**Background**

A group of teaching hospitals trains prosthetists and therapists. Its students have two sound arms, so they learn body-powered prostheses only by watching. The group wants a simulator for the left arm: a forearm brace that carries a split hook, worked from the shoulder through a harness. It will own the simulators, lend them to several wearers a day and pay for their repairs.

**Goals**

- The hook grips when the shoulder relaxes. It can also be left open without a held pull.
- It opens at least 75 mm at the tips and pinches with at least 12 N.
- Full opening takes no more than 55 mm of cable.
- It carries 60 N at the end of the fingers.
- The wearer turns the hook by hand, and it stays there under that load and the greatest pull.
- A wearer puts the brace on and takes it off with the free hand, within a minute.

**Constraints**

- Forearms are 235 to 270 mm round just below the elbow, and wrists 160 to 195 mm.
- The hook ends no more than 150 mm beyond the knuckles.
- Mass with harness is at most 750 g.
- A strong shoulder pulls the cable with 131 N.
- Other terminal devices with a 1/2-20 UNF stud, 16 mm long, must fit.
- The hospitals stock 1.6 mm cable, 4.8 mm coiled housing, 7.14 mm ball terminals and 25 mm webbing.
- It is used indoors, against sweating skin, and is rinsed and dried.
- Cable, housings and hook are changed with hand tools.
- Volume is 200 a year, at a making cost of about 900 dollars.
- The maker is a small orthopaedic workshop. It has no money for forging dies, and fits each piece by hand.

---

**What the arm and the shoulder ask**

Two loads govern. A bag hangs 60 N on the fingers' crown, and the shoulder pulls the cable with 131 N. The housing pushes back with the same 131 N, so its anchor near the elbow needs as much care as the hook. The bag also bends everything back to the forearm, and bag and cable together twist the wrist.

**Where a hook goes when the hand is still there**

The hook could stand in front of a fist, in line with the forearm. It reaches 127 mm ahead of the wrist's face, and the wrist itself is 20.5 mm deep. A plate and padding in front of the knuckles would then take it past 150 mm. I put the wrist on the back of the hand instead, with its face over the knuckles. The price is an axis about 48 mm above the forearm's middle, so the hook swings sideways when the forearm turns.

An outrigger carries the wrist. Its two M5 screws stand 130 mm apart. With the bag 164 mm ahead of the front screw, the tail screw holds 60 × 164 / 130 = 76 N, which is little for M5. I mill the outrigger from 6061-T6. That needs no tooling, and it gives the wrist's 27 mm socket and the lightening pockets in one piece.

**One brace for many arms**

A closed shell fits one girth. Buckled straps would fit many, but each has to be set with one hand. I use two formed PETG panels, 1.8 mm thick, hinged on a tape at the thumb side and laced at the other. A bought reel draws all the lace at once. The palmar panel stops short, which leaves about 45 mm of girth to draw in. A release tab of hook fabric holds one bend of the lace; peeled off, it frees about 37 mm of girth.

Foam of 3.2 mm lies inside, and a thin neoprene-coated cover outside. The covers are sewn into a limp jacket first and cemented round the panels afterwards, so no needle has to pierce a panel. Flat seats rise through the cover, so that the screws clamp no soft layer.

**Fingers that close by themselves**

A hook that closes on the pull would drop its load when the shoulder relaxes. Here two rubber bands close it and the cable opens it. The bands pinch with an estimated 15 N.

The lever's ball seat is 48 mm from the pivot. Over 50 degrees it moves 2 × 48 × sin 25° = 41 mm, of which about 37 mm lies along the cable. With 9 mm for slack and flex, the wearer needs 46 mm. The bands need an estimated 55 N of cable when wide open, well under what a strong shoulder gives.

Forging would make the strongest fingers, but its dies don't pay at 200 a year. I cast them in A356, heat-treated to T6, by the investment process. Near the root each finger is an oval 8 mm wide and 10 mm deep. The bag gives 60 N × 68 mm / 78 mm³ = 52 MPa, or 65 MPa with the hook turned on its side, against a yield of 165 MPa. Steel would weigh nearly three times as much at the far end of the arm. Nitrile linings give the grip.

**A pivot without play**

A plain bush would be cheaper, but its play grows and can't be taken up. Two rows of sixteen 2 mm balls run between hardened races, and one slotted screw sets them. Thread lock holds the setting. The cups go in from both sides against a shoulder in the moving hub, which locates it both ways.

**A wrist that turns by hand and stays**

The hook's stud turns in a bronze insert, threaded 1/2-20 UNF like the hospitals' other devices. Where the bronze thread begins, the bag bends the stud with 60 N × 132 mm / 136 mm³ = 58 MPa, which stainless 304 bears easily.

Friction comes from a threaded nylon sleeve in the front of the bronze. A screw pressing straight on nylon would lose its force as the nylon creeps. I put a hardened bow spring between them; it gives 0.57 mm and presses two jaws onto the sleeve with about 600 N each. The opposite flat reacts with as much. On thread flanks at a friction of 0.2, this holds 1,800 N × 2 × 0.2 × 6.35 mm = 4.6 N m at the thread's outside, or 4.3 N m at its pitch radius of 5.94 mm. I estimate the worst twist at 3.8 N m, and the hold after creep at 3.8 to 4.1 N m.

**Leaving the hook open**

A toothed pawl would hold the cable, but it would also cut its strands. I use a smooth, hardened eccentric cam with a 60 degree groove. Engaged, it lets the cable run toward the shoulder and wedges when the cable runs back. A yoke with 4 mm of travel lifts it off. The shoulder has to take up the cable's load first, as the thumb can't free a loaded wedge.

**Holding the housing's thrust**

The main housing ends in a crossbar, held by a strap on the brace. A bent metal bracket would need separate eyes and a separate guide for the housing. One moulding in PA6-GF30 includes them.

The housing runs above the strap and bends it. At the rear screw's hole, 131 N × 7.1 mm on the 12 × 7.5 mm that is left gives 8 MPa, and the direct pull adds 1.5 MPa. The foot is that thick for the bent elbow with the palm down. At the arm's 4.5 mm, I estimate that the hole would see about 100 MPa, and up to 140 MPa if the screw's head didn't help, against the damp material's 110 MPa in tension. At 7.5 mm it sees 140 × (4.5 / 7.5)² = 50 MPa at the most. So thick a foot must cool under pressure in its mould, or it gets voids. Two ribs stiffen the arm where the guide's window weakens it.

The housing's coil serves as its own thread. It screws through the crossbar and four turns into the lock, so only its free end needs a ferrule.

**Putting it together and keeping it going**

The brace is finished first, with its reel and lace. The outrigger follows with its wrist already fitted, then the elbow strap and the lock. The housings are screwed in and capped, and the hook is screwed into the wrist. The cable is threaded and swaged, and then the harness is screwed onto it.

For service, the housings screw out of the lock and move back along the cable, which uncovers the lock's screws. The bands stretch on over the fingers. A 2 mm key for the wrist's friction sits on a magnet in the outrigger.

**Check against the brief**

- Grip at rest, and open without a pull: provided by bands and lock. The lock's hold is to be tested on new, worn and wet cable.
- Opening of 75 mm: met with 88 mm through the half turn that has the lever over the top. Missed with the lever turned down, where the brace's rim stops the hook at about 40 degrees, or 72 mm. The rim can't be trimmed, as the lever's end would then press on the knuckles. Three dots drilled in the wrist's rim mark the half turn with the lever over the top, which already brings the fingers to every slant. The lever stays between the outer two, on the side of the middle one. The miss stays open until the hospitals have said whether that half turn is enough; if it isn't, lever and rim must be reshaped together.
- Pinch of 12 N: estimated at 15 N, to be tested.
- Cable travel of 55 mm: met, 46 mm.
- Lift of 60 N: fingers and stud have margin by calculation. The pivot and the brace are to be tested.
- Wrist hold: missed, as 3.8 to 4.1 N m against 3.8 N m leaves little or no margin. It is to be tested. A slip could drop the bag, so the bow must press harder; its force and its section have to be worked out against the nylon's creep and the effort of turning the hook. That effort is already 4,600 N mm / 48 mm = 96 N at the lever's ball, so turning by hand isn't shown either.
- On and off within a minute, one-handed: to be tested.
- Girths: met, 230 to 275 mm at the forearm and 155 to 200 mm at the wrist.
- Reach of 150 mm: met, 127 mm from the wrist's face.
- Mass of 750 g: designed to 614 g. A sum of all pieces with the harness gives an estimated 680 g. Both figures are under the limit, but the estimate by less than a tenth, so only weighing can show it. If it is over, the outrigger must be lightened further.
- Pull of 131 N: the elbow strap has margin by calculation for a single pull. With the elbow bent and the palm down, it sees up to 50 MPa at its rear hole and an estimated 60 MPa in the 4.5 mm arm behind its knee, against the damp material's 110 MPa in tension. That arm is the design's weakest place. A full opening at 55 N gives 60 × 55 / 131 = 25 MPa there. The damp material bears less in fatigue than in one pull, so the strap needs a cycling test. The lock and the harness are to be tested at this pull too.
- Stud, cable, housing, ball and webbing sizes: met. The wrist takes a 1/2-20 UNF stud and is open to 20.5 mm, against the stud's 16 mm. Cable of 1.6 mm, housing of 4.8 mm, a 7.14 mm ball and 25 mm webbing are drawn.
- Rinsing: met by the working metals, which are stainless, bronze or aluminium. Met by the hex key too: plain steel would have to be taken out or dried at once, so the key is of hardened stainless steel, which the magnet also holds. Not shown for foam, cloth and straps: their drying time between wearers has to be measured.
- Repairs with hand tools: met for the hook. A new cable also needs a swaging tool, and so does a new housing, since the cable's swaged ends don't pass through it. Each hospital therefore gets a hand-operated swager that closes both ends, with its first simulators.
- Cost of 900 dollars at 200 a year: not costed. Castings in place of forgings, the milled outrigger, the bought reel and the one-piece strap serve it. The strap needs an injection mould, however, and the whole must be costed with it before release.

The model that follows doesn't yet have the stronger bow, which must be built and tested before any simulator is released. The strap must have passed its cycling test by then, and the swagers must be ready too.

design.py (build123d, millimetres) builds the pieces and their assembly, and ends with product, the parts list, where each made piece names the folder of its shop programs. Its other words: bodies: what moves as one, the first standing still; joins: how the copies of a body hold; joints: a tree, each at 0 in the pose drawn; holds_by: the pair that keeps a setting, or hand, or load; stops: copies that meet at the end of a range; couples: gears, screws, belts and cables; followers: pushed along until they touch; springs: their two ends; cables: drawn only; order: each copy with the way it comes from, and how far; show: about six seconds of the product at work; stands: false if it is held, hung or bolted down; comes_out: pulls right out; slack: loose by nature, but captive; carries: the load of its use; yearly: how many are made in a year; spec: the ratings, loads, sizes and flows of such a product; drives: what moves each axis; tools: tool points with their payload; tolerances: datums, sizes and fits that matter, by piece. Part 1 of 3:

FILE: design.py
"""Body-powered prosthesis simulator: a laced forearm brace, an outrigger with a friction wrist and a cable lock
a voluntary-opening split hook, and the cable and shoulder harness that work it."""
from bisect import bisect
from functools import cache
from math import acos, asin, atan2, cos, degrees, hypot, pi, radians, sin, sqrt, tan

from build123d import *


# The arm's frame: x along the forearm from the wrist face, -y the thumb side, z out of the back of the hand.
AXIS_HEIGHT = 97
ARM = Pos(0, 0, AXIS_HEIGHT) * Rot(0, 0, -90)
LOW = (Align.CENTER, Align.CENTER, Align.MIN)
HIGH = (Align.CENTER, Align.CENTER, Align.MAX)

# Brace: two formed panels in a sewn jacket of neoprene-coated nylon cloth, hinged on a tape at the thumb side and laced at the other.
# Every seam is in cloth or foam alone; the panels are bonded in afterwards, and no needle goes through them
BRACE = Pos(0, 4, -48) * Rot(22, 0, 0)
DORSAL, PALMAR = 1, -1
BRACE_ROWS = [  # x, thumb side, laced side, height of the dorsal panel, depth of the palmar one
    (-335, -46, 55, 49, 47), (-290, -45, 55, 48, 46), (-250, -45, 53, 45, 44), (-210, -44, 48, 41, 42),
    (-170, -41, 42, 37, 37), (-140, -40, 38, 35, 34), (-115, -45, 38, 34, 34), (-90, -59, 39, 34, 37),
    (-65, -67, 41, 33, 38), (-40, -66, 43, 31, 37), (-15, -60, 44, 27, 34), (15, -51, 43, 21, 30)]
BRACE_DRAFT = 5
ELBOW_X = -320
COVER_CLOTH_T, CEMENT_T, CORE_T, LINER_T = 0.5, 0.1, 1.8, 3.2  # cover, its bond line, panel and liner
SKIN_T = COVER_CLOTH_T + CEMENT_T
CORE_UNDER = SKIN_T + CORE_T
WALL_T = CORE_UNDER + LINER_T
EDGE_GAP = 1  # at the hinge, each panel ends this far from the middle plane
LINER_DRAFT, LINER_CLEAR = 5, 50  # under the bindings, the liners' curved edges lean to their mould's pull; a level that clears both liners
# The palmar panel ends short of the dorsal one, so that the lace has 45 mm of girth to draw in: 275 to 230 at the forearm, 200 to 155 at the wrist
LACED_EDGE = [(-330, 58), (-250, 62), (-210, 67), (-170, 75), (-140, 79), (-100, 68), (-70, 58), (-40, 50), (5, 44)]  # x, degrees from the laced side
FLAP_X, FLAP_W, FLAP_T, FLAP_LAP, FLAP_SUNK = (-312, -40), 70, 2, 13, 0.85  # a soft tongue lies under the opening; its lap in degrees
HAND_RIM = [  # x, degrees round the arm from the laced side: over the knuckles and the thumb, back under the palm
    (-3, 0), (-1, 30), (3, 60), (5, 82), (4, 97), (-1, 110), (-8, 122), (-19, 130), (-31, 131), (-43, 131), (-54, 132),
    (-64, 135), (-72, 142), (-78, 153), (-82, 167), (-84, 182), (-81, 197), (-73, 211), (-61, 222), (-50, 229),
    (-41, 231), (-32, 227), (-23, 227), (-17, 236), (-15, 250), (-11, 268), (-7, 285), (-5, 303), (-4.5, 315)]
VENT_D = 4.5
VENTS = {  # x, degrees from the laced side
    DORSAL: [(-304, 109), (-277, 104), (-247, 112), (-225, 98), (-194, 94), (-164, 99), (-126, 98),
             (-300, 150), (-273, 150), (-234, 143), (-201, 139), (-175, 149), (-153, 133), (-127, 142)],
    PALMAR: [(x + 16 * (row % 2), a) for row, a in enumerate((108, 138)) for x in range(-298, -130, 32)]}
# Flat seats are raised in the dorsal panel; the cover ends at their tops, so that the screws clamp nothing soft
LAND_L, LAND_W, LAND_SLOPE, LAND_FOOT = 28, 20.5, 40, 15
HAND_BINDING = (7, 2.2)  # how far it laps the wall, thickness
EDGE_BINDING = (5, 1)
TAPE_W, TAPE_T = 22, 0.6
TAPE_ROW, TAPE_ROW_W = 7.5, 4  # a zigzag on each cover, its nearest needle holes 4.5 mm inside the edge
STITCH_W, STITCH_STEP, THREAD_D, THREAD_H, THREAD_SUNK = 6, 2.5, 0.6, 0.9, 0.1  # a seam's top thread only
ELBOW_SEAM_X = ELBOW_X + 4
PALM_SEAM = [(-100, 124), (-85, 107), (-69, 97), (-51, 92), (-35, 93), (-22, 97)]
PAD_T, PAD_FOOT = 3.2, 11.5
PAD_SEAM, PAD_SEAM_W = [(-93, 155), (-94, 140), (-90, 123), (-81, 111), (-71, 102), (-60, 96), (-49, 94), (-37, 94), (-25, 95), (-13, 96)], 3
PAD_EDGE = [(-95, -70), (-98, -55), (-98, -44), (-93, -35), (-84, -28), (-72, -21), (-58, -15), (-43, -12), (-26, -11), (-9, -10)]
TAB_D, TAB_T, TAB_AT, TAB_NECK = 23, 1.5, (-1, 2), 13.5
THUMB_STRAP_W, THUMB_STRAP_T = 12, 1
THUMB_STRAP = Pos(-56.5, -27, 33.6) * Rot(0, -3, 0) * Rot(0, 0, -80) * Rot(0, 11, 0)
THUMB_STRAP_FOLDS = [(0, 0, 0, 17), (-80, 8, 0, 50), (-86, 6.5, 0, 4)]  # bend, radius, skew, then straight
RELEASE_TAB_AT, RELEASE_TAB_L, RELEASE_TAB_W, RELEASE_TAB_T, RELEASE_TAB_R = (-290, 24), 42, 22, 2, 47

# Lace reel and lace
REEL_AT = (-248, 56)
REEL_FLANGE, REEL_FLANGE_T, REEL_D, REEL_H = (21, 18), 1.4, 27, 5.5
REEL_RIM, REEL_CHANNEL = 2, 0.6  # inside its rim the flange is sunk for the stitches
PATCH_T, PATCH_R = 1, 47  # cloth under the reel, and loop fabric under the release tab
DIAL_D, DIAL_H, DIAL_POST_D, DIAL_LIFT, DIAL_GRIPS = 29, 7, 12, 2, 6
LACE_D, LACE_Z, OUTLET_Z, OUTLETS = 0.8, 2.6, 3.7, (45, 135)  # both outlets face the laced side
GUIDE_L, GUIDE_W, GUIDE_T, GUIDE_R = 18, 10, 0.9, 1.9  # a woven tube on a tape, which is sewn down on both sides of it
# The lace runs forward from the reel, and back to it from side to side of the opening. Both its legs leave the release tab's guide toward the opening
GUIDES = [  # x, degrees back from the panel's laced edge, panel, height, the lace's way through it along x
    (-70, 24, DORSAL, 0, 1), (-115, 19, PALMAR, 0, -1), (-165, 22, DORSAL, 0, -1), (-225, 17, PALMAR, 0, -1),
    (*RELEASE_TAB_AT, DORSAL, PATCH_T + RELEASE_TAB_T, -1), (-293, 17, PALMAR, 0, 1)]
TAB_GUIDE = 4

# Outrigger: eight-sided at the nose, tapering to a flat tail
NOSE_X, SHOULDER_X, TAIL_X, FLANK_LEAN = -7, -137, -174, 2
NOSE_HALF, TAIL_HALF, TOP_HALF = 16, 10.7, 7.5
TAIL_TOP, TAIL_UNDER, TAIL_FILLET, TAIL_BEVEL, BEVEL_END = 0.5, -8.5, 8, 1.2, -147
RAMP_X, UNDER_CHAMFER = (-152, -56), 1.5
TAIL_POCKET_X, TAIL_POCKET_W = (TAIL_X, -149), 15.5
WINDOW_X, WINDOW_W = (-56.5, -29.5), 13
FLANK_POCKET = [(-120, 0.7, 7.3), (-33, -2.5, 9.3)]  # x, z and radius of its ends
FLANK_FLOOR, FLANK_FILLET = 8, 4
KEY_SLOT_X, KEY_SLOT_Z, KEY_SLOT_W, KEY_SLOT_FLOOR = (-101, -53), -1, 9, 7.4
HOLLOW_X, HOLLOW_W, HOLLOW_TOP = (-126, -74), 8, 9.5
MAGNET_AT, MAGNET_D, MAGNET_T = (-72, -2.5), 5, 2
KEY_AF, KEY_L, KEY_LEG, KEY_AT = 2, 44, 6, (-54, -3.2)
MOUNT_T = 5.5  # metal under each mounting screw
MOUNTS = [(-171, TAIL_UNDER), (-41, -NOSE_HALF)]  # x and the underside there
MOUNT_D, MOUNT_PITCH, MOUNT_HEAD_D, MOUNT_HEAD_H = 5, 0.8, 10.5, 2.6
MOUNT_SCREW_L, STRAP_SCREW_L = 8, 10
NUT_FLANGE_D, NUT_FLANGE_T, NUT_BARREL_D, NUT_BARREL_L, NUT_HOLE_D = 17, 1.2, 6.5, 4.5, 7
NUT_ROOM = NUT_BARREL_L - CORE_T + 0.5

# Friction wrist, along z from its face
WRIST = Rot(0, 90, 0) * Rot(0, 0, 180)
WRIST_D, SPIGOT_D, SPIGOT_END, SOCKET_END = 30, 27, -19, -21
MARK_D, MARK_DEPTH, MARK_AT = 1.5, 0.5, -3  # three dots on the rim: the start, middle and end of the lever's half turn over the top
MOUTH_D, LIP_T = 17.2, 1  # the lip keeps the sleeve in by its corners; the hook's collar passes it, and screws home on the sleeve
WRIST_SCREW_AT, WRIST_SCREW_D, WRIST_SCREW_L, WRIST_SCREW_TURNS = -15.5, 2.5, 5, (-90, 0, 90)  # the far one
FRICTION_SCREW_AT, FRICTION_SCREW_D, FRICTION_SCREW_PITCH, FRICTION_SCREW_L = -4.2, 4, 0.7, 4
# The friction screw bends a bow spring, whose feet press the insert's two jaws onto a threaded nylon sleeve. Set one turn in from touching, it pushes with 750 N:
# the bow gives 0.57 mm at 1090 MPa, each jaw presses with 600 N (12 MPa on the nylon), and the thread's flanks hold 4.3 to 4.6 N m at a friction of 0.2.
# When creep has doubled the nylon's give, 3.8 to 4.1 N m are left; the rated lift and the full cable pull together twist the hook with 3.8 at the most,
# so the bow must still be made stronger
TOWARD_SCREW = Rot(0, 0, 90)  # x of insert, sleeve and bow points at the friction screw
INSERT_D, INSERT_PRESS, INSERT_FRONT, INSERT_FLANGE_D, INSERT_FLANGE_T = 20, 0.03, -1.2, 23, 1.5
JAW_D, JAW_W, JAW_SAW, JAW_ROOT, JAW_TIP = 19.8, 7.5, 0.5, -6, 6.4
SLEEVE_AF, SLEEVE_CORNER, SLEEVE_L, SLEEVE_PLAY = 16, 1.5, 7.9, 0.05
BOW_W, BOW_FOOT_ANGLE, BOW_FOOT_R, BOW_FOOT_LEAD = 6.4, 60, 0.6, 20
BOW_INSIDE, BOW_OUTSIDE = [(9, 0), (7.8, 6.6)], [(11.2, 0), (9.2, 7.3)]  # at its crown and its shoulder
RECESS_R, RECESS_AT, RECESS_W = 8, (3.3, 2.4), 6.6
STUD_D, STUD_PITCH, STUD_L = 12.7, 1.27, 16  # 1/2-20 UNF, the standard thread of terminal devices
STUD_HOLE, STUD_CORE = 7.2, 11.5  # blind, with 1 mm of floor toward the pivot at the least
STUD_SEAT, STUD_PILOT_D, STUD_PILOT_END = 5.1, 11.4, STUD_HOLE - 0.5  # the stud goes into the collar at its full diameter: 53 MPa at the rated lift
STUD_PIN_D, STUD_PIN_L, STUD_PIN_AT = 2.5, 6, 3.2

# Hook: origin on the pivot, x toward the crown, z along the pivot, -y the lever's side
ROLL, HOOK_PITCH, CANT, OPENING = 28, 10, 17, 50
BASE_X, PIVOT_AT = 0.2, (19, -3.3, 0)
HOOK = Rot(ROLL, 0, 0) * Pos(PIVOT_AT) * Rot(0, HOOK_PITCH, 0)
STUD = HOOK.inverse() * Rot(ROLL, 0, 0) * Pos(BASE_X, 0, 0) * Rot(0, 90, 0)
CANTED = Rot(-CANT, 0, 0)
COLLAR_R, COLLAR_L, COLLAR_NECK = 8.2, 7, (6, 12.6)
HUB_R, HUB_TOP, HUB_UNDER, HUB_GAP, CAST_FILLET = 10, 5, -2, 0.4, 0.6
LOWER_HUB_R, LOWER_HUB_UNDER, WEB_UNDER, WEB_BLEND = 11.5, -11, -8, 1.5  # deep enough for 50 MPa in the neck at the rated lift
STOP_ANGLE, STOP_R, STOP_SPAN, STOP_TOP, STOP_FOOT, STOP_FILLET = -102, 13.5, 25, 3, 9, 1.5
ROOT_X, ROOT_Y, ROOT_R = (12, 30), (6.5, 12.5), 6
GUARD_T, GUARD_Y, GUARD_R, GUARD_NOTCH = 3, (1, 13), 10, (4.5, 5)
FIXED_WEB = [(-13, 0), (-13, 10.5), (-5, 15.5), (7, 16), (12, 22.5), (15.5, 21), (15.5, 6), (2, 0)]
MOVING_WEB = [(0, 0), (15.5, -6.5), (15.5, -17.5), (6, -15), (0, -8)]
LEVER_ROWS = [(-5, 3, 0, 7, 4.2), (-11, 5, 0, 6.4, 4.1), (-17, 7.5, 0, 5.2, 3.9), (-23, 9.8, 0.3, 4.3, 3.7),
              (-29, 12, 1.5, 3.8, 3.6), (-35, 14, 3, 3.4, 3.6), (-42, 16.3, 4.5, 3, 4)]  # y, x, z, half width, half height
BALL_AT, BALL_D, SEAT_D = (17, -45, 4.5), 7.14, 7.2  # 9/32 inch ball terminal, in a spherical seat
# Behind the ball the stem's slot is flared, so that the stem lines up with the cable at every setting of the wrist's half turn:
# it tilts 40 degrees inward, 36 downward, 13 upward, and freely outward
STEM_SLOT, FLARE_ANGLE = 3, 82
FLARE_ROOT, FLARE_END, FLARE_Z = -0.2, 1.8, (-1.4, -0.5)  # x, y and z from the ball's centre, where the flare's sides set out
THUMB_X, THUMB_R, THUMB_TIP, THUMB_TIP_R = (12, 20), 5.8, (-48, 23), 2.8
FINGER_TIP = [(107, -25.5), (104.5, -36.5), (103.5, -40)]  # x, z in the canted plane, where the fingers lie side by side
FINGER_R, FINGER_TIP_R, FINGER_FLARE, GRIP_Y = 4, 3.8, 2.5, -6.5
FINGER_OVAL, OVAL_FADES = 1, (45, 90)  # cast, it is 8 wide and 10 deep toward the root: 50 MPa at the rated lift
LINING_T, LINING_LIP, LINING_FLAT, LINING_WRAP = 1, 0.5, 1.8, 72
FINGER_Y = FINGER_TIP_R + LINING_T
FIXED, MOVING = 1, -1
FINGER_PATHS = {
    MOVING: [(31, -11.5, -4), (45, -12.2, -3.7), (59, -12.5, -1.7), (76, -12.4, 2.1), (89, -12, 4.9), (98.7, -11.6, 3.6), (105, -11.5, -2.2), (107.5, -11.4, -13.7)],
    FIXED: [(31, 12.7, 2.6), (39.5, 13.3, 2.5), (47, 14.4, 2.8), (55.7, 15.7, 4), (64.3, 16.9, 5.3), (76, 15.2, 4.3), (86.8, 11.6, 1.6), (97.6, 6.1, -2.8), (105, 0.9, -11.2)]}
LINING_FROM = {MOVING: 20, FIXED: 18}
TOOTH_BASE, TOOTH_TIP = (77.2, 11.5, 2.9), (82.6, 2.4, -1.1)
BAND_X, BAND_W, BAND_T = 15.8, 14, 1.4  # stretched 1.6 times, two bands pinch with 15 N; wide open they take 55 N of cable

# Pivot bearing: two rows of loose balls between two flanged cups, a cone and the screw's own cone. The screw draws the cups' flanges onto both sides
# of a shoulder in the moving hub, which locates it both ways. The cone is held by its flange one way and by its press fit the other
PIVOT_BALL_D, PIVOT_BALLS, BALL_CIRCLE_R, BALL_ROWS, GROOVE_R = 2, 16, 5.6, (-0.7, 2.9), 1.05
CUP_D, CUP_FLANGE_D, CUP_RECESS_D, CUP_SEAT_LEAD, CUP_RIB_R, RACE_PRESS, BALL_LEAD = 14.5, 15.8, 16, 0.15, 5.4, 0.02, 0.5
CUP_BACK, CUP_SHOULDER, CUP_RIM = -1.65, 0.5, 1.3  # from the plane of its balls; the cups' backs stay clear of each other
CUP_SEAT = (BALL_ROWS[0] - CUP_SHOULDER, BALL_ROWS[1] + CUP_SHOULDER)
CUP_PLACES = [Pos(0, 0, BALL_ROWS[1]), Pos(0, 0, BALL_ROWS[0]) * Rot(180, 0, 0)]
CONE_D, CONE_UNDER, CONE_TOP, CONE_FLANGE_D, CONE_SHOULDER = 13, LOWER_HUB_UNDER, 0.7, 15, LOWER_HUB_UNDER + 1.2
PIVOT_D, PIVOT_PITCH, PIVOT_JOURNAL_UNDER, PIVOT_END = 6, 0.5, 1.5, CONE_UNDER + 0.5
# The screw stands in the cone on a ground pilot, whose play the thread lock fills. The rated lift on the moving finger's crown bends
# the pilot with 115 MPa and the rounded neck under it with 130; both are hardened with the track
PILOT_D, PILOT_PLAY, PILOT_END, PILOT_FILLET, PILOT_FLOOR = 7, 0.02, -3.8, 0.5, -4.5
NECK_D, NECK_W = 5.2, 1.5
PIVOT_HEAD_D, PIVOT_HEAD_TOP, PIVOT_SLOT = 13, 8, (1.5, 1.6)

# Cable lock: origin on the outrigger's top, between its screws
LOCK_X = -101
LOCK = Pos(LOCK_X, 0, NOSE_HALF)
LOCK_W, LOCK_H, LOCK_R, LOCK_ENDS = 8, 12.5, 3, (-12, 19)
LOCK_SCREW_X, LOCK_SCREW_D, LOCK_SCREW_L, LOCK_FOOT_T, LOCK_PLAY = 24, 2, 8, 2, 0.15
COVER_L, COVER_W, COVER_T = 68, 18.5, 1.5
CABLE_Z, CAM_POCKET_X, CAM_POCKET_W = 8.4, (-2.6, 8.8), 4.2
HOUSING_SEAT, HOUSING_ENTRY = 6.4, 3.6  # each housing is screwed four turns into an end of the body, and its liner runs on to the seat's floor
# The cam is smooth, and takes the cable in a V-groove. Released, it stands 0.75 off a 1.6 strand and 0.4 off the thickest that is sold for it, 1.84.
# It bites on the thinnest after 40 of its 57 degrees, and can rise 0.3 more; its wedge holds from a friction of 0.1.
# The lock is let go as such locks are: the shoulder takes up the cable's load, and the thumb then slides the yoke back
CAM_AT, CAM_R, CAM_CENTRE, CAM_T, CAM_PLAY = (4.2, 1.2), 6.9, (-1, -0.55), 4, 0.1
CAM_HUB_R, CAM_FACE, CAM_FACE_LEAN, CAM_BACK, CAM_HEEL_LEAN = 2.2, 0.6, 20, -6.7, 18
CAM_GROOVE_R, CAM_GROOVE_FLOOR, CAM_GROOVE_ANGLE = 5.75, 0.4, 60
CAM_SEAT_AT, CAM_SEAT_R = (-3.7, -1.8), 2
PIN_D, PIN_PLAY, YOKE_PIN_Z, YOKE_TRAVEL = 2, 0.2, 4.5, 4
YOKE_PIN_L, YOKE_PIN_SPIGOT, YOKE_PIN_HEAD = 8.8, 1.2, (2, 0.5)
CAM_REACH, CAM_ARM = CAM_FACE + PIN_D / 2, YOKE_PIN_Z - CAM_AT[1]
CAM_LEAD = (CAM_REACH - CAM_ARM * sin(radians(CAM_FACE_LEAN))) / cos(radians(CAM_FACE_LEAN))
YOKE_PIN_X = CAM_AT[0] + CAM_LEAD
YOKE_PINS = [(YOKE_PIN_X, YOKE_PIN_Z), (-8.8, 3.6)]  # the front one works the cam; the rear one keeps the yoke level
CAM_LIFT = round(CAM_FACE_LEAN + degrees(acos(CAM_REACH / hypot(CAM_LEAD + YOKE_TRAVEL, CAM_ARM)) - atan2(CAM_ARM, CAM_LEAD + YOKE_TRAVEL)), 1)
YOKE_T, YOKE_PLAY, YOKE_TOE, YOKE_X, YOKE_Z = 0.7, 0.1, 2.5, (-11, -1.5, 7), (1.7, 8.4)
SPRING_D, SPRING_WIRE, SPRING_SEAT, SPRING_FREE = 2.8, 0.25, -5, 11.5
SPRING_X = CAM_AT[0] + CAM_SEAT_AT[0]
SPRING_L = CAM_AT[1] + CAM_SEAT_AT[1] + sqrt(CAM_SEAT_R ** 2 - (SPRING_D / 2) ** 2) - SPRING_SEAT

# Elbow strap: origin under its front edge, x toward the shoulder. It takes the main housing's thrust, and is moulded in black glass-filled nylon
ELBOW_STRAP = Pos(-269.5, -3.5, 0.2) * Rot(0, 0, 154) * Rot(0, -10, 0) * Rot(2, 0, 0)
STRAP_W, STRAP_T, STRAP_FOOT_T, STRAP_SCREWS, STRAP_KNEE = 19, 4.5, 7.5, (8, 25), 38  # the foot is thicker than the arm, for the rear screw's hole
STRAP_RISE, STRAP_SWAY, STRAP_ARM, STRAP_KNEE_R = 20, 13, 48, 25
STRAP_DRAFT, STRAP_BLEND, STRAP_CORNER, STRAP_BEVEL = 3, 12, 1.5, (2.4, 1.3)  # the mould opens square to the arm; the bevel's length and drop
STRAP_UPPER = Pos(STRAP_KNEE, 0, 0) * Rot(0, -STRAP_RISE, 0) * Rot(0, 0, STRAP_SWAY)
EYE_W, EYE_R, EYE_SLOT_W, EYE_SLOT_X, STRAP_WAIST = 22, 6, 5.4, 37, 15
EYE_FOOT, EYE_FOOT_R, EYE_BORE = STRAP_ARM - 12, 4, 7.7  # the crossbar swivels in the eyes, and the housing keeps it there
EYE_POCKET_X, EYE_POCKET_Y, EYE_POCKET_W, EYE_POCKET_R, EYE_POCKET_ROOF = (38, 42.5), 6.8, 3.6, 0.8, (3, 6.5)  # each eye's foot is cored out from below
RIB_X, RIB_Y, RIB_W, RIB_H, RIB_ROOT_R = (7, 15, 28, 36), 5.5, 2.4, 3, 0.6  # two ribs under the arm, from the knee past the loop's window
LOOP_X, LOOP_Z, LOOP_T, LOOP_BORE, LOOP_R, LOOP_DRAFT, LOOP_ROOT_R, LOOP_WINDOW_R = 23, 10, 3, 5.6, 5, 4, 0.6, 1.2
CROSSBAR_D, CROSSBAR_L, CROSSBAR_TILT = 7.5, 22, 9
CROSSBAR = STRAP_UPPER * Pos(STRAP_ARM, 0, EYE_R) * Rot(0, CROSSBAR_TILT, 0)

# Cable: 1/16 inch strand in 3/16 inch housing; strand and coil are drawn smooth
CABLE_D, CABLE_WAY_D, HOUSING_D, HOUSING_BORE, LINER_D, LINER_BORE = 1.6, 2.2, 4.8, 3, 2.8, 2
HOUSING_PITCH = 0.9  # the coil is its own thread, No. 10-28, as crossbars and retainers for such housing are tapped
HOUSING_CORE, HOUSING_TAPPED = HOUSING_D - HOUSING_PITCH, HOUSING_SEAT - 1.5 * HOUSING_PITCH
HOUSING_STRAIGHT, HOUSING_PAST = 2.5, 11  # out of the lock before it bends, and past the crossbar's axis, where pliers reach the ferrule
FERRULE_D, FERRULE_L, FERRULE_FLOOR, FERRULE_PLAY = 5.7, 4, 0.8, 0.05
MAIN_HOUSING_BY = [(-155, 0.6, 24.2), (-200, 2, 23), (-245, 5, 20.5), (-285, 8.7, 18)]
FRONT_HOUSING_END, FRONT_HOUSING_WAY = (-55, -4.8, 22.3), (0.94, -0.3, -0.15)
FRONT_CABLE_BY = (-40, -12.5, 18)
STEM_D, STEM_L, SWIVEL_D, SWIVEL_L, SWIVEL_WAY = 2.4, 14, 3.6, 20, (-15, 11.3, 5.5)

# Hanger and harness: origin on the hanger's nose, x along the strap, y across it
HANGER = Pos(-385, 10, 21) * Rot(0, 0, -84) * Rot(90, 0, 0)
SWAGE = HANGER * Rot(0, -90, 0)
HANGER_T, HANGER_W, HANGER_NOSE, HANGER_BAR, HANGER_SLOT = 4, 32, 4.5, 3, (4, 26)
SWAGE_THREAD, SWAGE_PITCH, SWAGE_COLLAR, SWAGE_SHANK = 2.5, 0.45, (5, 2.5), (3, 8)
WEB_W, WEB_T = 25, 1.2
LAYER = WEB_T + 0.05
SEAM_L, BOX_STITCH = 32, (25, 19)  # every eye is closed by a box stitch
CABLE_TRAVEL = 46  # at the hanger: about 37 swing the lever, the rest takes up slack and flexes the housing
CABLE_INSIDE = CABLE_TRAVEL + 5
TAIL_FROM, ADJUSTER_X = 33, 120  # beyond the tail's end
TURN_X, TURN_R, DROP_X, DROP_R, DROP_L = 200, 30, 125, 6, 46  # 450 from hanger to ring, up the arm and across the back
EYE_RADIUS, EYE_ANGLE, EYE_BEND = 3.1, 14, 3
# Each slide has one end of its strap sewn round the middle bar, and the other woven through all three with 300 degrees of wrap. The pull on the sewn end
# pinches the woven one against an outer bar: it locks itself from a friction of 0.18, and holds twice the pull at 0.25
ADJUSTER_BAR, ADJUSTER_SIDE, WEAVE = 3, (3.6, 2.5), 75
BACK_RING_R, BACK_RING_WIRE = 24, 3.6
SHOULDER_R, SHOULDER_SPREAD, SHOULDER_SLIDE, SHOULDER_TAIL = 85, 28, 60, 70  # 670 round the far shoulder


# ---------------------------------------------------------------- shared forms

def smooth(rows, x):
    """The other columns of rows at x, on a curve through all of them."""
    k = min(max(bisect([r[0] for r in rows], x) - 1, 0), len(rows) - 2)
    near = [(rows[max(i - 1, 0)], rows[min(i + 1, len(rows) - 1)]) for i in (k, k + 1)]
    p, q = [[(v - u) / (b[0] - a[0]) for u, v in zip(a, b)] for a, b in near]
    h = rows[k + 1][0] - rows[k][0]
    t = (x - rows[k][0]) / h
    return [(1 + 2 * t) * (1 - t) ** 2 * a + t * (1 - t) ** 2 * h * m + t * t * (3 - 2 * t) * b + t * t * (t - 1) * h * n
            for a, b, m, n in zip(rows[k], rows[k + 1], p, q)][1:]


def steps(first, last, count):
    return [first + (last - first) * k / count for k in range(count + 1)]


def polar(r, angle, centre=(0, 0)):
    return centre[0] + r * cos(radians(angle)), centre[1] + r * sin(radians(angle))


def turned(profile):
    """A closed outline of (radius, z) corners for a revolve; a third number rounds that corner."""
    with BuildSketch(Plane.XZ) as section:
        Polygon(*[p[:2] for p in profile], align=None)
        for p in profile:
            if len(p) > 2:
                fillet(section.vertices().sort_by_distance((p[0], p[1], 0))[0], p[2])
    return section.sketch.faces()[0]


def slot(ends, width):
    """A round-ended slot along x, between the centres of its ends."""
    with BuildSketch() as outline:
        with Locations((sum(ends) / 2, 0)):
            SlotCenterToCenter(abs(ends[1] - ends[0]), width)
    return outline.sketch


def pear(a, b):
    """The outline round two circles (x, y, radius)."""
    way = degrees(atan2(b[1] - a[1], b[0] - a[0]))
    side = 90 - degrees(asin((a[2] - b[2]) / hypot(b[0] - a[0], b[1] - a[1])))
    on = lambda c, angle: Vector(c[:2]) + polar(c[2], way + angle)
    with BuildSketch() as outline:
        with BuildLine():
            ThreePointArc(on(a, side), on(a, 180), on(a, -side))
            Line(on(a, -side), on(b, -side))
            ThreePointArc(on(b, -side), on(b, 0), on(b, side))
            Line(on(b, side), on(a, side))
        make_face()
    return outline.sketch


def ribbon_frames(folds):
    """Where a strap stands at each of its folds (bend, radius, skew, straight after it): frames through the bend, and at the straight's end."""
    here, out = Location(), []
    for bend, radius, skew, straight in folds:
        slide = radius * radians(abs(bend)) * tan(radians(skew))
        lift = radius if bend > 0 else -radius
        axis = Rot(0, 0, -skew) * Pos(0, 0, lift)
        frames = [here * axis * Pos(0, slide * t, 0) * Rot(0, -bend * t, 0) * axis.inverse() for t in steps(0, 1, 12 if bend else 1)]
        here = frames[-1] * Pos(straight, 0, 0)
        out.append((frames, here))
    return out


def ribbon(folds, width, thickness):
    """The lengths and bends of a strap, end to end."""
    frames, parts = ribbon_frames(folds), []
    across = lambda frame, skew: (frame * Rot(0, 0, -skew) * Plane.YZ.location) * Face.make_rect(width / cos(radians(skew)), thickness)
    for k, ((bend, radius, skew, _), (through, end)) in enumerate(zip(folds, frames)):
        if bend and skew:
            parts.append(Solid.make_loft([across(f, skew).outer_wire() for f in through]))
        elif bend:
            roll = Plane(through[0] * Pos(0, 0, radius * bend / abs(bend)))
            parts.append(Solid.revolve(across(through[0], 0), abs(bend), Axis(roll.origin, roll.y_dir * -bend)))
        ahead = folds[k + 1][2] if k + 1 < len(folds) else 0
        parts.append(Solid.make_loft([across(through[-1], skew).outer_wire(), across(end, ahead).outer_wire()], True))
    return parts[0].fuse(*parts[1:], tol=1e-4)


# ---------------------------------------------------------------- brace

def skin_point(x, angle, side):
    near, far, up, down = smooth(BRACE_ROWS, x)
    lean, t = radians(BRACE_DRAFT), radians(BRACE_DRAFT + angle * (1 - BRACE_DRAFT / 90))
    return Vector(x, (near + far) / 2 + (far - near) / 2 * cos(t) / cos(lean), (up if side == DORSAL else -down) * (sin(t) - sin(lean)) / (1 - sin(lean)))


def on_skin(x, angle, side=DORSAL, off=0):
    """The plane that touches the brace there, off outside it. Angles over 180 run on round the palmar panel."""
    if angle > 190 or angle > 180 and side is None:
        return on_skin(x, 360 - angle, PALMAR, off)
    side = side or DORSAL
    along = skin_point(x + 0.5, angle, side) - skin_point(x - 0.5, angle, side)
    normal = (skin_point(x, angle + 0.5, side) - skin_point(x, angle - 0.5, side)).cross(along).normalized() * side
    return Plane(skin_point(x, angle, side) + normal * off, x_dir=along, z_dir=normal)


def edge_angle(x, side, height=EDGE_GAP):
    """How far round from the middle plane the skin has risen by height."""
    return 10 * height / abs(skin_point(x, 10, side).Z)


@cache
def arm_form(side, off):
    """One half of the arm, off outside the brace's skin."""
    sections = []
    for x in steps(BRACE_ROWS[0][0], BRACE_ROWS[-1][0], 35):
        planes = [on_skin(x, a, side) for a in steps(-5, 185, 16)]
        points = [p.origin + Vector(0, p.z_dir.Y, p.z_dir.Z) * (off / (1 - p.z_dir.X ** 2)) for p in planes]
        sections.append(Wire([Edge.make_spline(points, parameters=list(range(17))), Edge.make_line(points[-1], points[0])]))
    return Solid.make_loft(sections)


@cache
def rim_path(count=90):
    curve = Edge.make_spline([Vector(x, a) for x, a in HAND_RIM])
    return [((curve @ t).X, (curve @ t).Y) for t in steps(0, 1, count)]


def drafted(points, level, draft):
    """An edge through points, with its layer on the right, as seen along the pull; with draft, where its face crosses that level."""
    rights = [Vector(b.Y - a.Y, a.X - b.X).normalized() for a, b in zip(points, points[1:])]
    inward = [(a + b).normalized() for a, b in zip([rights[0], *rights], [*rights, rights[-1]])]
    return [Vector(p.X, p.Y) + way * (level - abs(p.Z)) * tan(radians(draft)) for p, way in zip(points, inward)]


def rim_line(side, depth, level=0, draft=0):
    """The hand's opening as seen along the pull, for the layer at that depth, from the laced side to the thumb."""
    points = [on_skin(x, a, None, -depth).origin for x, a in rim_path()[::2] if 22 < (a if side == DORSAL else 360 - a) < 166]
    return drafted([Vector(HAND_RIM[0][0], 50), *points[::side], Vector(min(x for x, _ in HAND_RIM), -70)], level, draft)


def laced_angle(x):
    return smooth(LACED_EDGE, x)[0]


def laced_line(depth, level=0, draft=0):
    """The palmar panel's laced edge as seen along the pull, for the layer at that depth, from the elbow to the hand."""
    points = [on_skin(x, laced_angle(x), PALMAR, -depth).origin for x in steps(LACED_EDGE[0][0], LACED_EDGE[-1][0], 24)]
    return drafted(points, level, draft)


def round_the_opening(x, angle, off=0):
    """The plane that touches the brace near its laced side; angles under 0 lie toward the palm."""
    return on_skin(x, abs(angle), DORSAL if angle >= 0 else PALMAR, off)


def layer_outline(side, depth, level=EDGE_GAP, draft=0):
    """What is left of a layer after trimming, drawn at that level."""
    rim, edge = rim_line(side, depth, level, draft), laced_line(depth, level, draft)
    with BuildSketch(Plane.XY.offset(side * level)) as outline:
        with BuildLine():
            Spline(*rim)
            Polyline(rim[-1], (ELBOW_X, rim[-1].Y), (ELBOW_X, 65), (rim[0].X, 65), rim[0])
        make_face()
        if side == PALMAR:
            with BuildLine():
                Spline(*edge)
                Polyline(edge[-1], (edge[-1].X, 70), (edge[0].X, 70), edge[0])
            make_face(mode=Mode.SUBTRACT)
    return outline.sketch


def panel_plan(side, depth):
    """A layer's outline as a prism."""
    with BuildPart() as plan:
        extrude(layer_outline(side, depth), amount=70, dir=(0, 0, side))
    return plan.part


def liner_plan(side):
    """A liner's outline, drafted about the middle of its wall."""
    with BuildPart() as plan:
        loft([layer_outline(side, CORE_UNDER + LINER_T / 2, level, LINER_DRAFT) for level in (EDGE_GAP, LINER_CLEAR)], ruled=True)
    return plan.part


def seats():
    """The flat seats on the dorsal panel: place, length, and the screws' places along it."""
    middle = sum(STRAP_SCREWS) / 2
    return [*((BRACE.inverse() * Pos(x, 0, z), LAND_L, [0]) for x, z in MOUNTS),
            (BRACE.inverse() * ELBOW_STRAP * Pos(middle, 0, 0), STRAP_SCREWS[1] - STRAP_SCREWS[0] + LAND_W + 1, [x - middle for x in STRAP_SCREWS])]


def land(place, length, depth, skin):
    inset = depth * tan(radians(45 - LAND_SLOPE / 2)) + skin / cos(radians(LAND_SLOPE))
    with BuildPart() as pad:
        with BuildSketch(Plane(place).offset(-depth)):
            RectangleRounded(length - 2 * inset, LAND_W - 2 * inset, 6 - inset)
        extrude(amount=-LAND_FOOT, taper=-LAND_SLOPE)
    return pad.part


@cache
def panel_form(side, depth, skin=SKIN_T):
    """The arm's form with the seats on it, depth under the panel's outside; with no skin to allow for, the cover's outside."""
    with BuildPart() as form:
        add(arm_form(side, -skin - depth))
        for place, length, _ in seats() if side == DORSAL else []:
            add(land(place, length, depth, skin))
    return form.part


def vent_planes(side):
    return [on_skin(x, a, side) for x, a in VENTS[side]]


def screw_planes():
    return [Plane(place * Pos(x, 0, 0)) for place, _, holes in seats() for x in holes]


def panel(side):
    with BuildPart() as part:
        add(panel_form(side, 0))
        add(panel_plan(side, SKIN_T + CORE_T / 2), mode=Mode.INTERSECT)
        add(panel_form(side, CORE_T), mode=Mode.SUBTRACT)
        with Locations(*vent_planes(side)):
            Cylinder(VENT_D / 2, 12, mode=Mode.SUBTRACT)
        if side == DORSAL:
            with Locations(*screw_planes()):
                Cylinder(NUT_HOLE_D / 2, 10, mode=Mode.SUBTRACT)
    return part.part


def cover(side):
    with BuildPart() as part:
        add(panel_form(side, 0, skin=0))
        add(panel_plan(side, SKIN_T / 2), mode=Mode.INTERSECT)
        add(panel_form(side, -CEMENT_T), mode=Mode.SUBTRACT)
        with Locations(*vent_planes(side)):
            Cylinder(VENT_D / 2, 10, mode=Mode.SUBTRACT)
    return part.part


def liner(side):
    with BuildPart() as part:
        add(arm_form(side, -CORE_UNDER))
        add(liner_plan(side), mode=Mode.INTERSECT)
        add(arm_form(side, -WALL_T), mode=Mode.SUBTRACT)
        with Locations(*vent_planes(side)):
            Cylinder(VENT_D / 2, 16, mode=Mode.SUBTRACT)
    return part.part


def make_dorsal_cover():
    return cover(DORSAL)


def make_palmar_cover():
    return cover(PALMAR)


def make_dorsal_panel():
    return panel(DORSAL)


def make_palmar_panel():
    return panel(PALMAR)


def make_dorsal_liner():
    return liner(DORSAL)


def make_palmar_liner():
    return liner(PALMAR)


def edge_planes(path, hand):
    """Planes across the wall's edge along a path of (x, angle): their x points off the edge, to the right of the path if hand is 1."""
    planes = [on_skin(x, a, None, -WALL_T / 2) for x, a in path]
    out = []
    for k, p in enumerate(planes):
        way = (planes[min(k + 1, len(planes) - 1)].origin - planes[max(k - 1, 0)].origin).normalized()
        out.append(Plane(p.origin, x_dir=way.cross(p.z_dir) * hand, z_dir=way))
    return out


def binding(path, hand, lap, thick):
    """Tape that is sewn to the cover's edge, then turned round the wall's edge and cemented to the liner."""
    h, nose = WALL_T / 2, 0.5
    back = [(-lap, h), (thick / 3 - lap, h + 0.85 * thick), (-lap / 3, h + thick), (nose + 0.3 * thick, h + 0.5 * thick)]
    with BuildSketch() as section:
        with BuildLine():
            Spline(*back, (nose + thick, 0), *[(x, -y) for x, y in back[::-1]])
            Polyline((-lap, -h), (nose, -h + 0.3), (nose, h - 0.3), (-lap, h))
        make_face()
    with BuildPart() as part:
        loft([p.location * section.face() for p in edge_planes(path, hand)])
    return part.part


def make_hand_binding():
    return binding(rim_path()[1:], -1, *HAND_BINDING)


def make_elbow_binding():
    return binding([(ELBOW_X, a) for a in steps(1, 360 - laced_angle(ELBOW_X), 30)], 1, *EDGE_BINDING)


def opening_binding(side):
    ends = ELBOW_X + EDGE_BINDING[0], HAND_RIM[0 if side == DORSAL else -1][0] - HAND_BINDING[0] - 0.5
    return binding([(x, edge_angle(x, side) if side == DORSAL else 360 - laced_angle(x)) for x in steps(*ends, 24)], -side, *EDGE_BINDING)


def make_dorsal_binding():
    return opening_binding(DORSAL)


def make_palmar_binding():
    return opening_binding(PALMAR)


def make_lacing_tongue():
    with BuildPart() as part:  # sewn under the palmar binding; the dorsal edge slides over it
        sections = []
        for x in steps(*FLAP_X, 20):
            points = [round_the_opening(x, a, -WALL_T - FLAP_SUNK).origin for a in steps(-laced_angle(x) - FLAP_LAP, 90, 12)]
            line = Edge.make_spline([Vector(x, p.Y, p.Z) for p in points])
            outer, inner = [[line @ t + Vector(depth, 0, 0).cross(line % t) for t in steps(0, FLAP_W / line.length, 8)] for depth in (0, FLAP_T)]
            sections.append(Face(Wire([Edge.make_spline(outer), Edge.make_line(outer[-1], inner[-1]), Edge.make_spline(inner[::-1]), Edge.make_line(inner[0], outer[0])])))
        loft(sections)
    return part.part


def tape_ends():
    return ELBOW_X + EDGE_BINDING[0], min(x for x, _ in HAND_RIM) - HAND_BINDING[0]


def tape_point(x, height, off):
    side = DORSAL if height >= 0 else PALMAR
    plane = on_skin(x, 180 - edge_angle(x, side, abs(height)), side)
    return plane.origin + Vector(0, off / plane.z_dir.Y, 0)


def make_seam_tape():
    with BuildPart() as part:
        sections = []
        for x in steps(*tape_ends(), 24):
            inner, outer = [[tape_point(x, z, off) for z in steps(-TAPE_W / 2, TAPE_W / 2, 6)] for off in (0, TAPE_T)]
            sections.append(Face(Wire.make_polygon(inner + outer[::-1])))
        loft(sections)
    return part.part


def stitches(points, across, normals):
    """A zigzag of thread through points."""
    sections = []
    for p, a, n in zip(points, across, normals):
        sections.append(Face(Wire.make_polygon([p + a * THREAD_D, p + n * THREAD_H / 2, p - a * THREAD_D, p - n * THREAD_H / 2])))
    with BuildPart() as part:
        loft(sections, ruled=True)
    return part.part


def tape_row(side):
    first, last = tape_ends()
    places = steps(first + 2, last - 2, round((last - first) / STITCH_STEP))
    points = [tape_point(x, side * TAPE_ROW + TAPE_ROW_W / 2 * (-1) ** k, TAPE_T + THREAD_H / 2 - THREAD_SUNK) for k, x in enumerate(places)]
    return stitches(points, [Vector(0, 0, 1)] * len(points), [Vector(0, -1, 0)] * len(points))


def make_side_stitching():
    return tape_row(DORSAL)


def make_palmar_side_stitching():
    return tape_row(PALMAR)


def make_elbow_stitching():
    angles = steps(4, 356 - laced_angle(ELBOW_SEAM_X), 120)
    planes = [on_skin(ELBOW_SEAM_X, a, None, EDGE_BINDING[1] + THREAD_H / 4 * (-1) ** k) for k, a in enumerate(angles)]
    return stitches([p.origin for p in planes], [p.x_dir / 2 for p in planes], [p.z_dir / 2 for p in planes])


def make_pad_stitching():
    seam = Edge.make_spline([Vector(x, a) for x, a in PAD_SEAM])
    places = [seam @ t + (seam % t).cross(Vector(0, 0, PAD_SEAM_W / 2 * (-1) ** k)) for k, t in enumerate(steps(0, 1, round(seam.length / STITCH_STEP)))]
    planes = [on_skin(p.X, p.Y, DORSAL, PAD_T + THREAD_H / 2 - THREAD_SUNK) for p in places]
    ways = [on_skin(*tuple(seam @ t + seam % t)[:2]).origin - on_skin(*tuple(seam @ t)[:2]).origin for t in steps(0, 1, len(planes) - 1)]
    return stitches([p.origin for p in planes], [p.z_dir.cross(w).normalized() for p, w in zip(planes, ways)], [p.z_dir for p in planes])


def make_palm_stitching():
    places = steps(PALM_SEAM[0][0], PALM_SEAM[-1][0], round((PALM_SEAM[-1][0] - PALM_SEAM[0][0]) / STITCH_STEP))
    planes = [on_skin(x, smooth(PALM_SEAM, x)[0] + STITCH_W / 2 * (-1) ** k, PALMAR, THREAD_SUNK - WALL_T - THREAD_H / 2) for k, x in enumerate(places)]
    return stitches([p.origin for p in planes], [p.y_dir for p in planes], [p.z_dir for p in planes])


def pad_plan():
    """The loop pad's outline as a prism: its own edge, then back along the binding."""
    along = [p.origin - p.x_dir * HAND_BINDING[0] + on_skin(x, a).z_dir * (WALL_T / 2 + 1)
             for p, (x, a) in zip(edge_planes(rim_path(), -1), rim_path()) if 104 < a < 172][::2]
    along = [Vector(p.X, p.Y) for p in along] + [Vector(along[-1].X, PAD_EDGE[0][1])]
    with BuildPart() as plan:
        with BuildSketch(Plane.XY.offset(PAD_FOOT)):
            with BuildLine():
                Spline(*PAD_EDGE)
                Line(PAD_EDGE[-1], along[0])
                Spline(*along)
                Line(along[-1], PAD_EDGE[0])
            make_face()
        extrude(amount=40, dir=(0, 0, 1))
    return plan.part


def make_loop_pad():
    with BuildPart() as part:
        add(arm_form(DORSAL, PAD_T))
        add(pad_plan(), mode=Mode.INTERSECT)
        add(arm_form(DORSAL, 0), mode=Mode.SUBTRACT)
    return part.part


def tab_outline():
    with BuildSketch() as outline:  # round, with a neck that is sewn to the strap
        Circle(TAB_D / 2)
        with Locations((0, -TAB_AT[1])):
            RectangleRounded(TAB_NECK, THUMB_STRAP_W, 0.5, align=(Align.MIN, Align.CENTER))
    return outline.sketch


def make_thumb_tab():
    with BuildPart() as part:
        extrude(tab_outline(), amount=TAB_T, dir=(0, 0, 1))
    return part.part


def make_thumb_strap():
    with BuildPart() as part:
        add(ribbon(THUMB_STRAP_FOLDS, THUMB_STRAP_W, THUMB_STRAP_T))
    return part.part


RELEASE_TAB_FOLDS, LOOP_PATCH_FOLDS = [[(0, 0, 0, 3), (-degrees((RELEASE_TAB_W - 6) / RELEASE_TAB_R), r, 0, 3)]
                                       for r in (RELEASE_TAB_R, RELEASE_TAB_R - (RELEASE_TAB_T + PATCH_T) / 2)]


def make_release_tab():
    with BuildPart() as part:  # hook fabric that only clings to its patch, and hangs on the lace by its guide; peeled off, it frees 148 mm of lace, 37 mm of girth
        add(ribbon(RELEASE_TAB_FOLDS, RELEASE_TAB_L, RELEASE_TAB_T))
    return part.part


def make_loop_patch():
    with BuildPart() as part:
        add(ribbon(LOOP_PATCH_FOLDS, RELEASE_TAB_L, PATCH_T))
    return part.part


def patch_outline():
    with BuildSketch() as outline:
        SlotOverall(2 * REEL_FLANGE[0] - 1, 2 * REEL_FLANGE[1] - 1)
    return outline.sketch


def round_the_arm(radius):
    return Solid.make_cylinder(radius, 60, Plane((-30, 0, -PATCH_R), z_dir=(1, 0, 0), x_dir=(0, 0, -1)))


def make_reel_patch():
    with BuildPart() as part:
        extrude(patch_outline(), amount=8, both=True)
        add(round_the_arm(PATCH_R + PATCH_T), mode=Mode.INTERSECT)
        add(round_the_arm(PATCH_R), mode=Mode.SUBTRACT)
    return part.part


def reel_outlets():
    return [Rot(0, 0, turn) * Pos(REEL_D / 2, 0, OUTLET_Z) for turn in OUTLETS]

def make_reel_base():
    with BuildPart() as channel:
        with BuildSketch():
            SlotOverall(2 * (REEL_FLANGE[0] - REEL_RIM), 2 * (REEL_FLANGE[1] - REEL_RIM))
        extrude(amount=8, both=True)
        add(round_the_arm(PATCH_R + PATCH_T + REEL_FLANGE_T - REEL_CHANNEL), mode=Mode.SUBTRACT)
    with BuildPart() as part:
        with BuildSketch():
            SlotOverall(2 * REEL_FLANGE[0], 2 * REEL_FLANGE[1])
        extrude(amount=8, both=True)
        add(round_the_arm(PATCH_R + PATCH_T + REEL_FLANGE_T), mode=Mode.INTERSECT)
        add(channel.part, mode=Mode.SUBTRACT)
        revolve(turned([(0, -5), (REEL_D / 2 + 2, -5), (REEL_D / 2, 3), (REEL_D / 2, REEL_H), (DIAL_POST_D / 2, REEL_H),
                        (DIAL_POST_D / 2, REEL_H + 4), (0, REEL_H + 4)]), Axis.Z)
        with Locations((0, 0, -2)), PolarLocations(REEL_D / 2, 4):  # the spool housing's catches
            Box(5, 5, REEL_H + 1.6, align=LOW)
        add(round_the_arm(PATCH_R + PATCH_T), mode=Mode.SUBTRACT)
        with Locations(*reel_outlets()):
            Cylinder(LACE_D, 10, rotation=(0, 90, 0), mode=Mode.SUBTRACT)
    return part.part


def make_reel_dial():
    with BuildPart() as part:
        revolve(turned([(DIAL_POST_D / 2 + 0.1, 0.1), (DIAL_D / 2, 0.1, 0.8), (DIAL_D / 2, DIAL_H - 1, 2), (DIAL_D / 2 - 4, DIAL_H - 0.6),
                        (DIAL_D / 2 - 4.4, DIAL_H - 1), (DIAL_D / 2 - 4.8, DIAL_H - 0.5), (0, DIAL_H), (0, 4.2), (DIAL_POST_D / 2 + 0.1, 4.2)]), Axis.Z)
        with Locations((0, 0, DIAL_H + 4)), PolarLocations(DIAL_D / 2 + 6, DIAL_GRIPS):
            Sphere(9.5, mode=Mode.SUBTRACT)
    return part.part


def make_lace_guide():
    with BuildPart() as part:
        Box(GUIDE_L, GUIDE_W, GUIDE_T, align=LOW)
        with Locations((0, 0, LACE_Z)):
            Cylinder(GUIDE_R, GUIDE_L, rotation=(0, 90, 0))
            Cylinder(GUIDE_R - GUIDE_T, GUIDE_L, rotation=(0, 90, 0), mode=Mode.SUBTRACT)
    return part.part


def make_lace_pull():
    with BuildPart() as part:
        extrude(pear((0, 0, 2.5), (0, 12, 5)), amount=1.4, both=True)
        Cylinder(LACE_D, 10, rotation=(0, 90, 0), mode=Mode.SUBTRACT)
    return part.part


def truss_screw(length):
    with BuildPart() as part:
        with BuildSketch(Plane.XZ):
            with BuildLine():
                Polyline((0, MOUNT_HEAD_H), (0, -length), (MOUNT_D / 2 - 0.5, -length), (MOUNT_D / 2, 0.5 - length), (MOUNT_D / 2, 0), (MOUNT_HEAD_D / 2, 0), (MOUNT_HEAD_D / 2, 0.9))
                TangentArc((0, MOUNT_HEAD_H), (MOUNT_HEAD_D / 2, 0.9), tangent=(1, 0))
            make_face()
        revolve(axis=Axis.Z)
        with Locations((0, 0, 1.2)):
            Box(MOUNT_HEAD_D + 1, 1.2, 2, align=LOW, mode=Mode.SUBTRACT)
    return part.part


def make_mount_screw():
    return truss_screw(MOUNT_SCREW_L)


def make_strap_screw():
    return truss_screw(STRAP_SCREW_L)


def make_flanged_nut():
    with BuildPart() as part:
        Cylinder(NUT_FLANGE_D / 2, NUT_FLANGE_T, align=HIGH)
        Cylinder(NUT_BARREL_D / 2, NUT_BARREL_L, align=LOW)
        Cylinder(MOUNT_D / 2, 3 * NUT_BARREL_L, mode=Mode.SUBTRACT)
    return part.part


# ---------------------------------------------------------------- outrigger and wrist

def outrigger_half(x):
    return TAIL_HALF / cos(radians(FLANK_LEAN)) + (x - TAIL_X) * tan(radians(FLANK_LEAN))


def outrigger_plan(inset=0):
    touch = Vector(TAIL_X, 0) + polar(TAIL_HALF - inset, 90 + FLANK_LEAN)
    half = NOSE_HALF - inset
    knee = touch.X + (half - touch.Y) / tan(radians(FLANK_LEAN))
    with BuildSketch() as plan:
        with BuildLine():
            Polyline(touch, (knee, half), (NOSE_X, half), (NOSE_X, -half), (knee, -half), (touch.X, -touch.Y))
            ThreePointArc((touch.X, -touch.Y), (TAIL_X - TAIL_HALF + inset, 0), touch)
        make_face()
    return plan.sketch


def make_outrigger():
    rear = TAIL_X - TAIL_HALF - 1
    foot = Pos(0, 0, TAIL_TOP - TAIL_BEVEL)
    with BuildPart() as bevel:
        with Locations(foot * Pos(rear, 0, 0)):
            Box(BEVEL_END - rear, 40, 2, align=(Align.MIN, Align.CENTER, Align.MIN))
        loft([foot * outrigger_plan(), foot * Pos(0, 0, 2) * outrigger_plan(2)], ruled=True, mode=Mode.SUBTRACT)
        with Locations(*[foot * Pos(BEVEL_END, side * outrigger_half(BEVEL_END), 0) for side in (-1, 1)]):
            Cone(0, 1.98, 2, align=LOW)
    with BuildPart() as flank:
        extrude(Plane.XZ.offset(FLANK_FLOOR) * pear(*FLANK_POCKET), amount=NOSE_HALF, dir=(0, -1, 0))
        fillet(flank.edges().group_by(Axis.Y)[-1], FLANK_FILLET)
    with BuildPart() as part:
        extrude(outrigger_plan(), amount=NOSE_HALF, both=True)
        with BuildSketch(Plane.XZ):  # the underside follows the arm
            Polygon((rear, TAIL_UNDER), (rear, -20), (RAMP_X[1], -20), (RAMP_X[1], -NOSE_HALF), (RAMP_X[0], TAIL_UNDER), align=None)
        extrude(amount=20, both=True, mode=Mode.SUBTRACT)
        chamfer([e for e in part.edges() if e.bounding_box().max.Z < 0 and abs(e.center().Y) + (e.center().X < TAIL_X) > 0.5], UNDER_CHAMFER)
        with BuildSketch(Plane.XZ):  # down to the tail
            Polygon((rear, TAIL_TOP), (SHOULDER_X, TAIL_TOP), (SHOULDER_X, 20), (rear, 20), align=None)
            fillet(vertices().sort_by_distance((SHOULDER_X, TAIL_TOP, 0))[0], TAIL_FILLET)
        extrude(amount=20, both=True, mode=Mode.SUBTRACT)
        add(bevel.part, mode=Mode.SUBTRACT)
        with BuildSketch(Plane.YZ):  # the two long facets
            Polygon((TOP_HALF, NOSE_HALF), (TOP_HALF + 10, NOSE_HALF - 10), (TOP_HALF + 10, NOSE_HALF), align=None)
            mirror(about=Plane.YZ)
        extrude(amount=rear, mode=Mode.SUBTRACT)
        add([flank.part, flank.part.mirror(Plane.XZ)], mode=Mode.SUBTRACT)
        extrude(Plane.XZ.offset(KEY_SLOT_FLOOR) * Pos(0, KEY_SLOT_Z) * slot(KEY_SLOT_X, KEY_SLOT_W), amount=4, mode=Mode.SUBTRACT)
        with Locations(Plane.XZ.offset(KEY_SLOT_FLOOR)), Locations(MAGNET_AT):
            Cylinder(MAGNET_D / 2 + 0.05, MAGNET_T, align=HIGH, mode=Mode.SUBTRACT)
        for (x, under), pocket in zip(MOUNTS, (slot(TAIL_POCKET_X, TAIL_POCKET_W), slot(WINDOW_X, WINDOW_W))):
            extrude(Pos(0, 0, under + MOUNT_T) * pocket, amount=30, mode=Mode.SUBTRACT)
            with Locations((x, 0, under)):
                Cylinder(MOUNT_D / 2 + 0.25, MOUNT_T, align=LOW, mode=Mode.SUBTRACT)
                Cylinder(NUT_HOLE_D / 2, NUT_ROOM, align=LOW, mode=Mode.SUBTRACT)
        extrude(Pos(0, 0, HOLLOW_TOP) * slot(HOLLOW_X, HOLLOW_W), amount=-30, mode=Mode.SUBTRACT)
        extrude(LOCK * slot((-LOCK_SCREW_X, LOCK_SCREW_X), LOCK_W + LOCK_PLAY), amount=-LOCK_FOOT_T, mode=Mode.SUBTRACT)
        with Locations(LOCK):
            with Locations((-LOCK_SCREW_X, 0), (LOCK_SCREW_X, 0)):
                Cylinder(LOCK_SCREW_D / 2, NOSE_HALF - HOLLOW_TOP, align=HIGH, mode=Mode.SUBTRACT)
            with Locations((SPRING_X, 0)):
                Cylinder(SPRING_D / 2 + 0.2, -SPRING_SEAT, align=HIGH, mode=Mode.SUBTRACT)
        socket = turned([(0, SOCKET_END), (SPIGOT_D / 2, SOCKET_END), (SPIGOT_D / 2, NOSE_X - 0.5), (SPIGOT_D / 2 + 0.5, NOSE_X), (0, NOSE_X)])
        revolve(WRIST * socket, Axis.X, mode=Mode.SUBTRACT)
        with Locations(*wrist_screws()):
            Cylinder(WRIST_SCREW_D / 2 + 0.2, 5, align=HIGH, mode=Mode.SUBTRACT)
    return part.part


def wrist_screws():
    return [Pos(WRIST_SCREW_AT, 0, 0) * Rot(turn, 0, 0) * Pos(0, 0, NOSE_HALF) for turn in WRIST_SCREW_TURNS]


FRICTION_SCREW = Pos(FRICTION_SCREW_AT, 0, 0) * Rot(90, 0, 0) * Pos(0, 0, BOW_OUTSIDE[0][0] + FRICTION_SCREW_L)
WRIST_PROFILE = [(MOUTH_D / 2 + 0.3, 0), (WRIST_D / 2, 0, 0.8), (WRIST_D / 2, NOSE_X), (SPIGOT_D / 2 - 0.025, NOSE_X),
                 (SPIGOT_D / 2 - 0.025, SPIGOT_END + 0.6), (SPIGOT_D / 2 - 0.6, SPIGOT_END), (INSERT_D / 2 + 0.5, SPIGOT_END),
                 (INSERT_D / 2, SPIGOT_END + 0.5), (INSERT_D / 2, -LIP_T), (MOUTH_D / 2, -LIP_T), (MOUTH_D / 2, -0.3)]


def make_wrist_body():
    with BuildPart() as part:
        revolve(turned(WRIST_PROFILE), Axis.Z)
        with BuildSketch(Plane(TOWARD_SCREW).offset(-LIP_T)), Locations((RECESS_AT[0], 0)):  # room for the bow
            SlotCenterToCenter(2 * RECESS_AT[1], 2 * RECESS_R, rotation=90)
        extrude(amount=-RECESS_W, mode=Mode.SUBTRACT)
        with Locations(*[WRIST.inverse() * place for place in wrist_screws()]):
            Cylinder(WRIST_SCREW_D / 2, 10, align=HIGH, mode=Mode.SUBTRACT)
        with Locations(WRIST.inverse() * FRICTION_SCREW):
            Cylinder(FRICTION_SCREW_D / 2, 3 * FRICTION_SCREW_L, mode=Mode.SUBTRACT)
        lever = (WRIST.inverse() * HOOK * Pos(BALL_AT)).position  # as drawn, at the start of its half turn
        first = degrees(atan2(lever.Y, lever.X))
        with Locations(*[Rot(0, 0, first - turn) * Pos(WRIST_D / 2, 0, MARK_AT) * Rot(0, 90, 0) for turn in (0, 90, 180)]):
            Cylinder(MARK_D / 2, 2 * MARK_DEPTH, mode=Mode.SUBTRACT)
    return part.part


INSERT_R = (INSERT_D + INSERT_PRESS) / 2
SLEEVE_POCKET = JAW_W + JAW_SAW
INSERT_BACK, SLEEVE_BACK = SPIGOT_END - INSERT_FLANGE_T, INSERT_FRONT - SLEEVE_POCKET
INSERT_PROFILE = [(STUD_D / 2, INSERT_FRONT), (JAW_D / 2 - 0.3, INSERT_FRONT), (JAW_D / 2, INSERT_FRONT - 0.3), (JAW_D / 2, SLEEVE_BACK - 0.3),
                  (INSERT_R, SLEEVE_BACK - 1), (INSERT_R, SPIGOT_END), (INSERT_FLANGE_D / 2, SPIGOT_END), (INSERT_FLANGE_D / 2, INSERT_BACK), (STUD_D / 2, INSERT_BACK)]


def sleeve_outline(play=0):
    """Six flats: two for the jaws, one that takes their thrust, and all of them against turning."""
    with BuildSketch() as outline:
        RegularPolygon(SLEEVE_AF / 2 + play, 6, major_radius=False, rotation=30)
        fillet(outline.vertices(), SLEEVE_CORNER + play)
    return outline.sketch


def make_wrist_insert():
    with BuildPart() as part:  # knurled outside, 1/2-20 UNF inside; a gap and a saw cut free two jaws, which spread the bow's force over the sleeve
        revolve(Rot(0, 0, 180) * turned(INSERT_PROFILE), Axis.Z)
        extrude(Pos(0, 0, SLEEVE_BACK) * sleeve_outline(SLEEVE_PLAY), amount=SLEEVE_POCKET, dir=(0, 0, 1), mode=Mode.SUBTRACT)
        for x, height in ((JAW_TIP, SLEEVE_POCKET), (JAW_ROOT, JAW_SAW)):
            with Locations((x, 0, SLEEVE_BACK)):
                Box(JAW_D, 2 * JAW_D, height, align=(Align.MIN, Align.CENTER, Align.MIN), mode=Mode.SUBTRACT)
    return part.part
